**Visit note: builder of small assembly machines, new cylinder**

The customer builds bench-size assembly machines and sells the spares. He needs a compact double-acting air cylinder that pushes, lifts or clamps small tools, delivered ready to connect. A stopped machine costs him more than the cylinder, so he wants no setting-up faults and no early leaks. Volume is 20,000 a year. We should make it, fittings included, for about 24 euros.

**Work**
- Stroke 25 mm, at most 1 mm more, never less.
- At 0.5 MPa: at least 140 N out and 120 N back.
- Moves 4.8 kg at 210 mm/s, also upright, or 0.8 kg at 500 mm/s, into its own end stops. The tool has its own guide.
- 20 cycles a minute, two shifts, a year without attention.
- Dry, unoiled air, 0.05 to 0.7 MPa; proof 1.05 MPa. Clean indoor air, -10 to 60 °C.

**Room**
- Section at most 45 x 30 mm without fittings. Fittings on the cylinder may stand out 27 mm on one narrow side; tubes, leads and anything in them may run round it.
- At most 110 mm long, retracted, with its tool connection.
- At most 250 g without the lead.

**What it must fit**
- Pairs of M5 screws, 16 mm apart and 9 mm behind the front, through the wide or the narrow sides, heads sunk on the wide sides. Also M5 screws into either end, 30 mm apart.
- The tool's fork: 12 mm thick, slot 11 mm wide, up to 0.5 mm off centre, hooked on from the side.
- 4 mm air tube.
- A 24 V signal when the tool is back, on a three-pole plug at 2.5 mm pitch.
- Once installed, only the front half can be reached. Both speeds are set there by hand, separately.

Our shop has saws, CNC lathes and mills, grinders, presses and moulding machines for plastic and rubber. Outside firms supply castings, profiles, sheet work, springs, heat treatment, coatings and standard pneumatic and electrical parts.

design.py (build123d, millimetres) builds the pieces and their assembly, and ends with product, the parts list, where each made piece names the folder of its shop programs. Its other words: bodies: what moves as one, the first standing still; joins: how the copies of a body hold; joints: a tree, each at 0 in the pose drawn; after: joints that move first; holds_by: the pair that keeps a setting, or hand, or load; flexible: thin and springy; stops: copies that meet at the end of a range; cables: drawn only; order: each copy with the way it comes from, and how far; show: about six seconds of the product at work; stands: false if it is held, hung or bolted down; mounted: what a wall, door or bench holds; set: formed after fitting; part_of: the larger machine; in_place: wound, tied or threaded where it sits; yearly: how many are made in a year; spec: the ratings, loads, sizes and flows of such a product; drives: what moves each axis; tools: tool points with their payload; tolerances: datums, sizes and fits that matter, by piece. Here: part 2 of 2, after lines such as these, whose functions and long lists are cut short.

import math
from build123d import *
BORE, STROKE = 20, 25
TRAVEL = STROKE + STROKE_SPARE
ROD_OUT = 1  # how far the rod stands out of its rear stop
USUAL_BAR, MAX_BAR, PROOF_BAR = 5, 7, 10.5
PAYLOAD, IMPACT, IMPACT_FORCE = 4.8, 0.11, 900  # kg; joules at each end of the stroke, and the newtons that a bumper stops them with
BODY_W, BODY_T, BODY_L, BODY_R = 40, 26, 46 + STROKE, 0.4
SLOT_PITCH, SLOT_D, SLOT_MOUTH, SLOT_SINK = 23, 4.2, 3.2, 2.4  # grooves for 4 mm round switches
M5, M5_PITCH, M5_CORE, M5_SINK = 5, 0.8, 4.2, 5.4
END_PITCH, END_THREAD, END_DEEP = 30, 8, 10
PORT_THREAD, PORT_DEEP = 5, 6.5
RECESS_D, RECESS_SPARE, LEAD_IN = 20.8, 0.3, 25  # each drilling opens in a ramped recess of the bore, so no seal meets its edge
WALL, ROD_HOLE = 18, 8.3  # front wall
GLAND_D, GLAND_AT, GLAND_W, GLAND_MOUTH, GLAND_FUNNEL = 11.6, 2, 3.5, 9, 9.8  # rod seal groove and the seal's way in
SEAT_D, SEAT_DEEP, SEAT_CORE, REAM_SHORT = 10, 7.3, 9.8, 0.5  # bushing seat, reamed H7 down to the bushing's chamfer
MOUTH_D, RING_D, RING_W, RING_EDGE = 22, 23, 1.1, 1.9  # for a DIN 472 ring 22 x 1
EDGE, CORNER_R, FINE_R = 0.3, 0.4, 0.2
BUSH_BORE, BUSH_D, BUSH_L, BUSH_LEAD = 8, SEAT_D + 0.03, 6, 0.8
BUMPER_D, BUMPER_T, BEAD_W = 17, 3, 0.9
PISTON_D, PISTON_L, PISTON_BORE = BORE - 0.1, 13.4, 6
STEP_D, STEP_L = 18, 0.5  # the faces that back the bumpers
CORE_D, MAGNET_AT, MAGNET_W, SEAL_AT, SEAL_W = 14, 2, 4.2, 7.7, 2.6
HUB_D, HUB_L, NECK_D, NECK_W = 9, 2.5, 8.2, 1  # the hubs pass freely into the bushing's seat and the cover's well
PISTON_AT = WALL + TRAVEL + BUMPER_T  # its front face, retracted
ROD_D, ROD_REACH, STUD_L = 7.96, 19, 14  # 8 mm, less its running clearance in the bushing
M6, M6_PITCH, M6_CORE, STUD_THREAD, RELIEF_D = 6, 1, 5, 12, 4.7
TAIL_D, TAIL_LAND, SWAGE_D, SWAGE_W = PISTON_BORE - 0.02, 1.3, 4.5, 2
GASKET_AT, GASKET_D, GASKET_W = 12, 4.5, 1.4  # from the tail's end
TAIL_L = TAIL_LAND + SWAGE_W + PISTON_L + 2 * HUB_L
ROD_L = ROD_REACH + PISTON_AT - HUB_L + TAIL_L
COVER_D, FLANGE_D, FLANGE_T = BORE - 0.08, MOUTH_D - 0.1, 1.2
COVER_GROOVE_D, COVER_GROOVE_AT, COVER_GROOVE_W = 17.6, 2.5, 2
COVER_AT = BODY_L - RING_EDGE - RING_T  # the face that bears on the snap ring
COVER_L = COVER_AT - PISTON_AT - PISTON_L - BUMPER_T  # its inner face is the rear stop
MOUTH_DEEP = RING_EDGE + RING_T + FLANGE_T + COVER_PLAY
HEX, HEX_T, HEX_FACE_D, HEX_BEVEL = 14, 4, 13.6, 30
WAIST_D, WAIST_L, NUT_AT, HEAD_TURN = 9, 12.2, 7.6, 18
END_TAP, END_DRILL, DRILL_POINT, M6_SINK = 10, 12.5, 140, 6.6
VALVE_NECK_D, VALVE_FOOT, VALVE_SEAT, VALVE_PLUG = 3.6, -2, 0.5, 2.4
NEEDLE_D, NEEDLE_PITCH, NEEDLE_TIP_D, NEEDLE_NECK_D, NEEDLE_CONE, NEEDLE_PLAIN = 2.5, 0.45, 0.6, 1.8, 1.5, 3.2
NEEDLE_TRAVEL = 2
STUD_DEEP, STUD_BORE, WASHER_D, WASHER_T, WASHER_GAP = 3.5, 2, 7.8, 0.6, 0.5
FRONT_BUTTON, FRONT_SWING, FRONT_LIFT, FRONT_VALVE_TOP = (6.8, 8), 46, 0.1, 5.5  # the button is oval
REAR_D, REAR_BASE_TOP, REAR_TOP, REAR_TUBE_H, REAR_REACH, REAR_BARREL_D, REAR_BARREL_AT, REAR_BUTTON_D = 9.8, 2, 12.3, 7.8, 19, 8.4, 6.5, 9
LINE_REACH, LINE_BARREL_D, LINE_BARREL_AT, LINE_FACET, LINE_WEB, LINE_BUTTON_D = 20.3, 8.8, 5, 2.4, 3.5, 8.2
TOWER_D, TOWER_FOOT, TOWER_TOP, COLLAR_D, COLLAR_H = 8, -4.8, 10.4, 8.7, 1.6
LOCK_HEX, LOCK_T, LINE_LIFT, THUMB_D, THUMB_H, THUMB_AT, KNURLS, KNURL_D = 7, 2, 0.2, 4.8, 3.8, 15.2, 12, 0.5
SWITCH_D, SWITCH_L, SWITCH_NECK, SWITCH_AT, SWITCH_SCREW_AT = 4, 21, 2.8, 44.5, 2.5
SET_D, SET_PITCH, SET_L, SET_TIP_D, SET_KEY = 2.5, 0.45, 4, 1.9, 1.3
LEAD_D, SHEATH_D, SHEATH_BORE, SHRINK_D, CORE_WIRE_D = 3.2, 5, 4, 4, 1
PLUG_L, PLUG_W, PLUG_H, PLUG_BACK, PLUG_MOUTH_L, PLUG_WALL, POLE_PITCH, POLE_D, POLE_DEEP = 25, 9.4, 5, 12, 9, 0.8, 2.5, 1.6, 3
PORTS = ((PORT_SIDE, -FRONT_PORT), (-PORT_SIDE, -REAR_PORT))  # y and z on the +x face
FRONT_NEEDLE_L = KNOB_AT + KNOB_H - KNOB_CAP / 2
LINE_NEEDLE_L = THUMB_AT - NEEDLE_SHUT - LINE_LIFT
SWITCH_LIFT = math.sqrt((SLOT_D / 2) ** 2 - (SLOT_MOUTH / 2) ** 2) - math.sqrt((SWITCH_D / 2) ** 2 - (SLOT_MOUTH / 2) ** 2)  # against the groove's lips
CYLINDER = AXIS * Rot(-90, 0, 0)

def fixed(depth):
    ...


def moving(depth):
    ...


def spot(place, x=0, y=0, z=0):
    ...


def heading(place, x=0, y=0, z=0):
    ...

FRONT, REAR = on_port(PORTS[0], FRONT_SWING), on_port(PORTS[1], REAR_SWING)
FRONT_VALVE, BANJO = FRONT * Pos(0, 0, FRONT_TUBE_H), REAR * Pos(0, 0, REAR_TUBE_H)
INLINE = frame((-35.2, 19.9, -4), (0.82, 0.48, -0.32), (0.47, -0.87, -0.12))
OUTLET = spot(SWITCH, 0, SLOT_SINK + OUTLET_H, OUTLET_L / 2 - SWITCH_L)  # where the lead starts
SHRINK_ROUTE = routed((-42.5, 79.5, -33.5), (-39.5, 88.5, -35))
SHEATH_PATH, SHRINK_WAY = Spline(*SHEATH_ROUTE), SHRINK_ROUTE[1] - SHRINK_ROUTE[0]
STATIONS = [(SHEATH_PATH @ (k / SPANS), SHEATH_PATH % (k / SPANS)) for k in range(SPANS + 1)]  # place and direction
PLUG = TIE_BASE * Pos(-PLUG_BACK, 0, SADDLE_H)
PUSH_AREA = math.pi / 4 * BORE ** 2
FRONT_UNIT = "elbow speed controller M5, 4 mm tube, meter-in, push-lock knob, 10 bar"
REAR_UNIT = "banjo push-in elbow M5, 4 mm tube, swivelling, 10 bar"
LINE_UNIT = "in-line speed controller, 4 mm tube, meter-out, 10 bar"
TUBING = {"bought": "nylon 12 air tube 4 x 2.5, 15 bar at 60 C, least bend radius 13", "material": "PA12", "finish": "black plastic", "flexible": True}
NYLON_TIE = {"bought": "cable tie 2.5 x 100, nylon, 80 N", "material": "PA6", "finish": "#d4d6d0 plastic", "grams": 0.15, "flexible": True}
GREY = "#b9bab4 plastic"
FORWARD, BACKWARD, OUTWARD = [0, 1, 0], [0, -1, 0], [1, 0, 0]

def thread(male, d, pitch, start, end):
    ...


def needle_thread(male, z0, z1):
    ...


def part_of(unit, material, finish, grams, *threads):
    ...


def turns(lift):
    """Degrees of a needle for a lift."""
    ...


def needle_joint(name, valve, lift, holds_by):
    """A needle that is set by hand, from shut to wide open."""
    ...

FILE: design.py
def metered(name, lift, inlet, outlet):
    """A flow of air that a needle opens and shuts."""
    return {"of": "air", "bar": MAX_BAR, "bore": 1, "in": inlet, "out": outlet, "open": {name: turns(NEEDLE_TRAVEL - lift)}, "shut": {name: turns(-lift)}}


def cable(d, finish, *points):
    return {"d": d, "finish": finish, "through": [["frame", *p] if isinstance(p, tuple) else ["frame", p] for p in points]}


def core(finish, pole):
    """One core, from the shrink tube into its pole of the plug."""
    return cable(CORE_WIRE_D, finish, (SHRINK_ROUTE[1] + Vector(pole * CORE_WIRE_D, 0, 0), SHRINK_WAY.normalized()),
                 (spot(PLUG, 0, pole * POLE_PITCH, PLUG_H / 2), heading(PLUG, 1)), spot(PLUG, POLE_DEEP, pole * POLE_PITCH, PLUG_H / 2))


FRONT_CHAMBER = spot(fixed(WALL + STROKE / 2), (BORE + ROD_D) / 4)
REAR_CHAMBER = spot(moving(PISTON_AT + PISTON_L), (BORE + BUMPER_D) / 4, 0, -BUMPER_T / 2)
LANDS = ((STEP_L + MAGNET_AT) / 2, (MAGNET_AT + MAGNET_W + SEAL_AT) / 2, (SEAL_AT + SEAL_W + PISTON_L - STEP_L) / 2)  # their middles on the piston
STUD = thread(True, M5, M5_PITCH, (0, 0, 0), (0, 0, -STUD_DEEP))
FRONT_PARTS = ["Front controller stud-1", "Front controller elbow-1", "Front valve seat-1", "Front check valve-1", "Front needle-1", "Front knob-1"]
REAR_PARTS = ["Banjo bolt-1", "Banjo collar-1", "Banjo elbow-1", "Banjo seal-1", "Banjo seal-2"]
LINE_PARTS = ["Inline controller housing-1", "Inline guide ring-1", "Inline guide ring-2", "Inline valve seat-1", "Inline check valve-1", "Inline lock nut-1", "Inline needle-1"]

product = {
    "name": "Compact pneumatic air cylinder, 20 mm bore, 25 mm stroke",
    "yearly": 20000,
    "pieces": {
        "Body": {"folder": "body", "material": "aluminium 6063-T6", "finish": "aluminium",
                 "threads": [thread(False, M5, M5_PITCH, (BODY_W / 2, y, z), (BODY_W / 2 - PORT_THREAD, y, z)) for y, z in PORTS]},
        "Bushing": {"bought": "sintered bronze bush 8 x 10 x 6, oil-filled", "material": "sintered bronze", "finish": "bronze", "grams": 1.1},
        "Rod seal": {"folder": "rod_seal", "material": "rubber NBR", "finish": "black rubber"},
        "Rear cover": {"folder": "rear_cover", "material": "aluminium 6061-T6", "finish": "aluminium"},
        "Rod": {"folder": "rod", "material": "stainless steel 303", "finish": "stainless steel",
                "threads": [thread(True, M6, M6_PITCH, (0, 0, ROD_L), (0, 0, ROD_L - STUD_THREAD))]},
        "Piston": {"folder": "piston", "material": "aluminium 6061-T6", "finish": "aluminium", "set": True},
        "Piston seal": {"folder": "piston_seal", "material": "rubber NBR", "finish": "black rubber"},
        "Bumper": {"folder": "bumper", "material": "TPU", "finish": "#d8c98f plastic"},
        "Rod nut": {"folder": "rod_nut", "material": "free-cutting steel 11SMnPb30", "finish": "blackened steel",
                    "threads": [thread(False, M6, M6_PITCH, (0, 0, 0), (0, 0, HEX_T))]},
        "Rod end": {"folder": "rod_end", "material": "free-cutting steel 11SMnPb30", "finish": "blackened steel",
                    "threads": [thread(False, M6, M6_PITCH, (0, 0, 0), (0, 0, END_TAP))]},
        "Cover gasket": {"bought": "ORING 17.5x1.5", "material": "rubber NBR"},
        "Piston gasket": {"bought": "ORING 4.5x1", "material": "rubber NBR"},
        "Snap ring": {"bought": "bore circlip DIN 472 22 x 1, groove 23 x 1.1", "material": "spring steel", "finish": "blackened spring steel", "grams": 1, "flexible": True},
        "Magnet": {"bought": "split ring magnet 19.4 x 14 x 4, ferrite bonded in nitrile rubber", "material": "rubber NBR", "finish": "#3a302c plastic", "grams": 2},
        "Label": {"bought": "self-adhesive polyester label 27 x 5", "material": "PET", "finish": "#c3c9d1 plastic", "grams": 0.02},
        "Port washer": {"bought": "nitrile sealing washer for M5 ports, 7.8 x 5 x 0.6", "material": "rubber NBR", "finish": "black rubber", "grams": 0.03},
        "Front controller stud": part_of(FRONT_UNIT, "brass", "nickel", 4.6, STUD),
        "Front controller elbow": part_of(FRONT_UNIT, "PBT", GREY, 1.4),
        "Front valve seat": part_of(FRONT_UNIT, "brass", "nickel", 0.7, needle_thread(False, VALVE_SEAT, FRONT_VALVE_TOP)),
        "Front check valve": part_of(FRONT_UNIT, "rubber NBR", "black rubber", 0.03),
        "Front needle": part_of(FRONT_UNIT, "brass", "nickel", 0.2, needle_thread(True, NEEDLE_PLAIN, FRONT_NEEDLE_L)),
        "Front knob": part_of(FRONT_UNIT, "acetal (POM)", "#3f7fc8 plastic", 0.2),
        "Banjo bolt": part_of(REAR_UNIT, "brass", "brass", 3.5, STUD),
        "Banjo collar": part_of(REAR_UNIT, "brass", "brass", 0.5),
        "Banjo elbow": part_of(REAR_UNIT, "PBT", GREY, 1.4),
        "Banjo seal": part_of(REAR_UNIT, "rubber NBR", "black rubber", 0.02),
        "Inline controller housing": part_of(LINE_UNIT, "PBT", GREY, 3.2),
        "Inline guide ring": part_of(LINE_UNIT, "stainless steel 304", "stainless steel", 0.07),
        "Inline valve seat": part_of(LINE_UNIT, "brass", "nickel", 1.7, needle_thread(False, VALVE_SEAT, TOWER_TOP)),
        "Inline check valve": part_of(LINE_UNIT, "rubber NBR", "black rubber", 0.03),
        "Inline lock nut": part_of(LINE_UNIT, "steel", "nickel", 0.55, needle_thread(False, 0, LOCK_T)),
        "Inline needle": part_of(LINE_UNIT, "brass", "nickel", 1, needle_thread(True, NEEDLE_PLAIN, LINE_NEEDLE_L)),
        "Link tube": {**TUBING, "grams": 1},
        "Rear tube": {**TUBING, "grams": 0.2},
        "Front tube": {**TUBING, "grams": 0.25},
        "Switch": {"bought": "magnetic cylinder sensor for 4 mm round grooves, three-wire NPN, 24 V 40 mA, angled lead", "material": "PBT", "finish": "#8d9092 plastic", "grams": 1,
                   "threads": [thread(False, SET_D, SET_PITCH, (0, -SWITCH_D / 2, -SWITCH_SCREW_AT), (0, SLOT_SINK - SWITCH_LIFT, -SWITCH_SCREW_AT))]},
        "Switch screw": {"bought": "ISO4026 M2.5x4"},
        "Sleeve": {"bought": "soft cable sleeve 5 x 4", "material": "TPE", "finish": "black plastic", "grams": 2.4},
        "Shrink tube": {"bought": "heat-shrink tube, shrunk to 3.2", "material": "TPE", "finish": "#2b2b2b plastic", "grams": 0.05},
        "Sleeve tie": NYLON_TIE,
        "Loop tie": NYLON_TIE,
        "Plug tie": NYLON_TIE,
        "Plug": {"bought": "keyed wire-to-wire plug, 3 poles at 2.5 mm, 3 A", "material": "PA6", "finish": "black plastic", "grams": 1.4},
        "Tie base": {"bought": "self-adhesive cable tie base 19 x 19", "material": "PA6", "finish": "#dcdcc8 plastic", "grams": 0.7},
    },
    "bodies": {
        "frame": ["Body-1"],
        "rod": ["Rod-1", "Piston gasket-1", "Piston-1", "Magnet-1", "Piston seal-1", "Bumper-1", "Bumper-2", "Rod nut-1", "Rod end-1"],
        "front needle": ["Front needle-1", "Front knob-1"],
        "inline needle": ["Inline needle-1"],
        "lock nut": ["Inline lock nut-1"],
    },
    "joins": [
        ["Bushing-1", "Body-1", "press"],
        ["Piston-1", "Rod-1", "stake"],  # pressed against the rod's step while its lip is swaged
        ["Snap ring-1", "Body-1", "snap"],  # 23.5 across when free, so it presses on the groove's floor
        ["Label-1", "Body-1", "glue"],
        # Controllers and banjo come assembled; their elbows, which swivel to aim the tubes, are drawn still, and their check valves sit in grooves
        ["Front controller elbow-1", "Front valve seat-1", "press"],
        ["Inline controller housing-1", "Inline valve seat-1", "press"],
        *[[f"{unit} check valve-1", f"{unit} valve seat-1", "press"] for unit in ("Front", "Inline")],
        # The tubes are held by toothed grip rings, and come out when the button is pushed
        ["Link tube-1", "Front controller elbow-1", "press"],
        ["Link tube-1", "Inline controller housing-1", "press"],
        ["Front tube-1", "Inline controller housing-1", "press"],
        ["Rear tube-1", "Banjo elbow-1", "press"],
        ["Sleeve tie-1", "Sleeve-1", "tie"],
        ["Loop tie-1", "Sleeve-1", "tie"],
        ["Plug tie-1", "Plug-1", "tie"],
        ["Plug tie-1", "Tie base-1", "tie"],
    ],
    "joints": [
        # The round rod is also free to turn, which is no working axis
        {"name": "extend", "type": "slide", "on": "frame", "moves": "rod", "at": spot(CYLINDER), "axis": FORWARD, "range": [-ROD_OUT, TRAVEL - ROD_OUT]},
        # The front knob locks on splines when pushed down; they aren't drawn
        needle_joint("front needle", FRONT_VALVE, FRONT_LIFT, ["Front knob-1", "Front valve seat-1"]),
        {**needle_joint("inline needle", INLINE, LINE_LIFT, ["Inline needle-1", "Inline lock nut-1"]), "after": {"lock nut": turns(NEEDLE_TRAVEL)}},
        {"name": "lock nut", "type": "screw", "on": "inline needle", "moves": "lock nut", "at": spot(INLINE), "axis": heading(INLINE, z=1), "pitch": NEEDLE_PITCH,
         "range": [0, turns(NEEDLE_TRAVEL)], "holds_by": ["Inline lock nut-1", "Inline valve seat-1"]},
    ],
    "stops": [
        {"joint": "extend", "at": -ROD_OUT, "between": ["Bumper-2", "Rear cover-1"]},
        {"joint": "extend", "at": TRAVEL - ROD_OUT, "between": ["Bumper-1", "Body-1"]},
    ],
    # 157 N out at 0.5 MPa and 220 N at 0.7 MPa; the ring face gives 132 N and 185 N back.
    "drives": [{"joint": "extend", "by": ["Body-1", "Piston-1"], "rated": round(USUAL_BAR / 10 * PUSH_AREA), "peak": round(MAX_BAR / 10 * PUSH_AREA), "speed": 500, "brake": False}],
    # The payload is 30% of the thrust at 0.5 MPa, as for upright work, and runs on the machine's own guide.
    # As on any cylinder with bumpers, mass and speed are rated together by the impact: 0.8 kg at 500 mm/s, or the full payload at 210 mm/s.
    # The full payload at full speed, 0.61 J, is an overload: it squeezes a bumper 1.4 mm, with 2.2 kN at most, and still no metal meets.
    "tools": [{"on": "Rod end-1", "at": spot(moving(-NUT_AT - 2 * HEX_T - WAIST_L)), "payload_kg": PAYLOAD}],
    # Air: 0.05 to 0.7 MPa from the machine's five-port valve, by the two cut tubes; its dump valve is the stop circuit.
    # Both speeds are set on the front line: the in-line needle meters the outstroke's exhaust, the blue knob the return's supply. They are delivered nearly shut.
    # 24 V DC, 50 mA from the machine's controller, at the plug: red is plus, blue is 0 V, white is the switch's output to a controller input
    "cables": [
        cable(LEAD_D, "light grey plastic", (OUTLET, [0, 0, -1]), *STATIONS, *[(end, SHRINK_WAY.normalized()) for end in SHRINK_ROUTE]),
        core("#e8e8e4 plastic", -1), core("#b0281e plastic", 0), core("#24489c plastic", 1),
    ],
    "order": [
        {"put": ["Body-1"]},
        {"put": ["Bushing-1"], "from": BACKWARD, "travel": 70},
        {"put": ["Rod seal-1"], "from": FORWARD, "travel": 10},  # greased, and pushed by a piloted punch through a taper sleeve on the mouth, until it opens in its groove
        {"group": "piston rod", "steps": [
            {"put": ["Rod-1"]},
            {"put": ["Piston gasket-1"], "from": BACKWARD, "travel": 16},
            {"put": ["Piston-1"], "from": BACKWARD, "travel": 30},
            {"put": ["Piston seal-1"], "from": BACKWARD, "travel": 20},
            {"put": ["Magnet-1"], "from": FORWARD, "travel": 75},  # spread at its split
            {"put": ["Bumper-1"], "from": FORWARD, "travel": 70},
            {"put": ["Bumper-2"], "from": BACKWARD, "travel": 10},
        ]},
        {"put": ["@piston rod"], "from": BACKWARD, "travel": 95},  # greased, with a thimble over stud and flats to spare the rod seal
        {"group": "cover", "steps": [{"put": ["Rear cover-1"]}, {"put": ["Cover gasket-1"], "from": FORWARD, "travel": 8}]},
        {"put": ["@cover"], "from": BACKWARD, "travel": 15},
        {"put": ["Snap ring-1"], "from": BACKWARD, "travel": 8},  # drawn together with pliers
        {"put": ["Label-1"], "from": [0, 0, 1], "travel": 10},
        {"put": ["Rod nut-1"], "from": FORWARD, "travel": 15},
        {"put": ["Rod end-1"], "from": FORWARD, "travel": 12},
        {"put": ["Port washer-1", "Port washer-2"], "from": OUTWARD, "travel": 10},
        {"put": FRONT_PARTS, "from": OUTWARD, "travel": 10},
        {"put": REAR_PARTS, "from": OUTWARD, "travel": 10},
        {"put": ["Rear tube-1"], "from": heading(REAR, 1), "travel": 16},
        {"put": ["Link tube-1"], "from": heading(FRONT, 1), "travel": 16},
        {"put": LINE_PARTS, "from": heading(INLINE, -1), "travel": 16},
        {"put": ["Front tube-1"], "from": heading(INLINE, -1), "travel": 16},
        {"put": ["Switch-1"], "from": BACKWARD, "travel": 30},
        {"put": ["Switch screw-1"], "from": [0, 0, -1], "travel": 8},
        {"put": ["Sleeve-1", "Shrink tube-1"], "in_place": "threaded"},
        {"put": ["Plug-1"], "from": heading(PLUG, 1), "travel": 10},
        {"put": ["Tie base-1"], "from": heading(PLUG, z=-1), "travel": 10},
        {"put": ["Sleeve tie-1", "Loop tie-1", "Plug tie-1"], "in_place": "tied"},
    ],
    "show": [
        *[{"move": {"extend": end}, "seconds": seconds} for seconds in (1.2, 0.8, 0.5) for end in (TRAVEL - ROD_OUT, -ROD_OUT)],
        {"move": {"extend": 0}, "seconds": 0.5},
    ],
    "tolerances": {
        "Body": {"general": "ISO 2768-mK", "datums": [[(BODY_W + END_PITCH + M5_SINK) / 4, 0, -BODY_L], [0, 0, -WALL - STROKE]], "features": [
            *[{"at": [BORE / 2, 0, -depth], "size": "H8", "ra": 0.4} for depth in (WALL + STROKE, COVER_AT - COVER_GROOVE_AT - COVER_GROOVE_W)],
            {"at": [SEAT_D / 2, 0, BUSH_L / 2 - WALL], "size": "H7", "position": 0.03},
            {"at": [GLAND_D / 2, 0, -GLAND_AT - GLAND_W / 2], "size": "H9", "position": 0.08, "ra": 1.6},
            {"at": [MOUTH_D / 2, 0, RING_EDGE / 2 - BODY_L], "size": "H10"},
            {"at": [RING_D / 2, 0, RING_EDGE + RING_W / 2 - BODY_L], "size": "H12"},
            {"at": [BUMPER_D / 2, 0, -WALL], "place": 0.1},
            {"at": [(RECESS_D + CORNER_R / 2) / 2, 0, MOUTH_DEEP - BODY_L], "place": 0.04},
            {"at": [(MOUTH_D + RING_D) / 4, 0, RING_EDGE - BODY_L], "place": 0.04}]},
        "Rod": {"general": "ISO 2768-mK", "datums": [[(TAIL_D + ROD_D) / 4, 0, TAIL_L], [ROD_D / 2, 0, ROD_L / 2]], "features": [
            {"at": [ROD_D / 2, 0, ROD_L / 2], "size": "h7", "ra": 0.2},
            {"at": [TAIL_D / 2, 0, (GASKET_AT + TAIL_L) / 2], "size": "h7", "position": 0.02},
            {"at": [GASKET_D / 2, 0, GASKET_AT + GASKET_W / 2], "size": "h9", "ra": 1.6},
            {"at": [SWAGE_D / 2, 0, TAIL_LAND + SWAGE_W / 2], "size": "h11"},
            {"at": [0, 0, 0], "place": 0.05}]},
        "Piston": {"general": "ISO 2768-fH", "datums": [[(PISTON_BORE + HUB_D) / 4, 0, HUB_L], [0, 0, -PISTON_L / 2]], "features": [
            {"at": [PISTON_BORE / 2, 0, -PISTON_L / 2], "size": "H7", "ra": 0.8},
            *[{"at": [PISTON_D / 2, 0, -z], "size": "h8", "position": 0.02} for z in LANDS],
            {"at": [CORE_D / 2, 0, -SEAL_AT - SEAL_W / 2], "size": "h9", "position": 0.03, "ra": 1.6},
            *[{"at": [BUMPER_D / 2, 0, -z], "place": 0.05} for z in (0, SEAL_AT, SEAL_AT + SEAL_W, PISTON_L)]]},
        "Rear cover": {"general": "ISO 2768-fH", "datums": [[BORE / 2, 0, 0], [COVER_D / 2, 0, COVER_GROOVE_AT - CORNER_R]], "features": [
            {"at": [COVER_D / 2, 0, COVER_GROOVE_AT - CORNER_R], "size": "h8"},
            {"at": [FLANGE_D / 2, 0, FLANGE_T / 2], "size": "h10"},
            {"at": [COVER_GROOVE_D / 2, 0, COVER_GROOVE_AT + COVER_GROOVE_W / 2], "size": "h9", "ra": 1.6},
            {"at": [(COVER_D + FLANGE_D) / 4, 0, FLANGE_T], "place": 0.04},
            {"at": [BUMPER_D / 2, 0, COVER_L], "place": 0.05}]},
    },
    "stands": False,
    "mounted": ["Body-1", "Tie base-1"],  # in use the body is bolted to the machine, and the tie base is stuck to it
    "part_of": "assembly machine",
    "spec": {
        "grams": 205,  # estimated: about 165 g of bare cylinder, and the add-ons
        "volts": 24,
        "celsius": [-10, 60],
        "impact_joules": IMPACT,
        "speed_with_payload": round(1000 * math.sqrt(2 * IMPACT / PAYLOAD), -1),  # mm/s
        "loads": [{"in": "Body-1", "bar": PROOF_BAR}, {"joint": "extend", "newtons": round(MAX_BAR / 10 * PUSH_AREA)},
                  {"on": "Rod end-1", "newtons": IMPACT_FORCE, "way": FORWARD}],
        "mates": [["Body-1", "M5"], ["Rod-1", "M6"]],
        "flows": [  # the rear port is free; each needle in the way that it throttles, and the other way air passes its check valve
            {"of": "air", "bar": MAX_BAR, "bore": 1, "in": spot(BANJO, REAR_REACH), "out": REAR_CHAMBER},
            metered("front needle", FRONT_LIFT, spot(INLINE, -LINE_REACH), FRONT_CHAMBER),
            metered("inline needle", LINE_LIFT, FRONT_CHAMBER, spot(INLINE, -LINE_REACH)),
        ],
    },
}
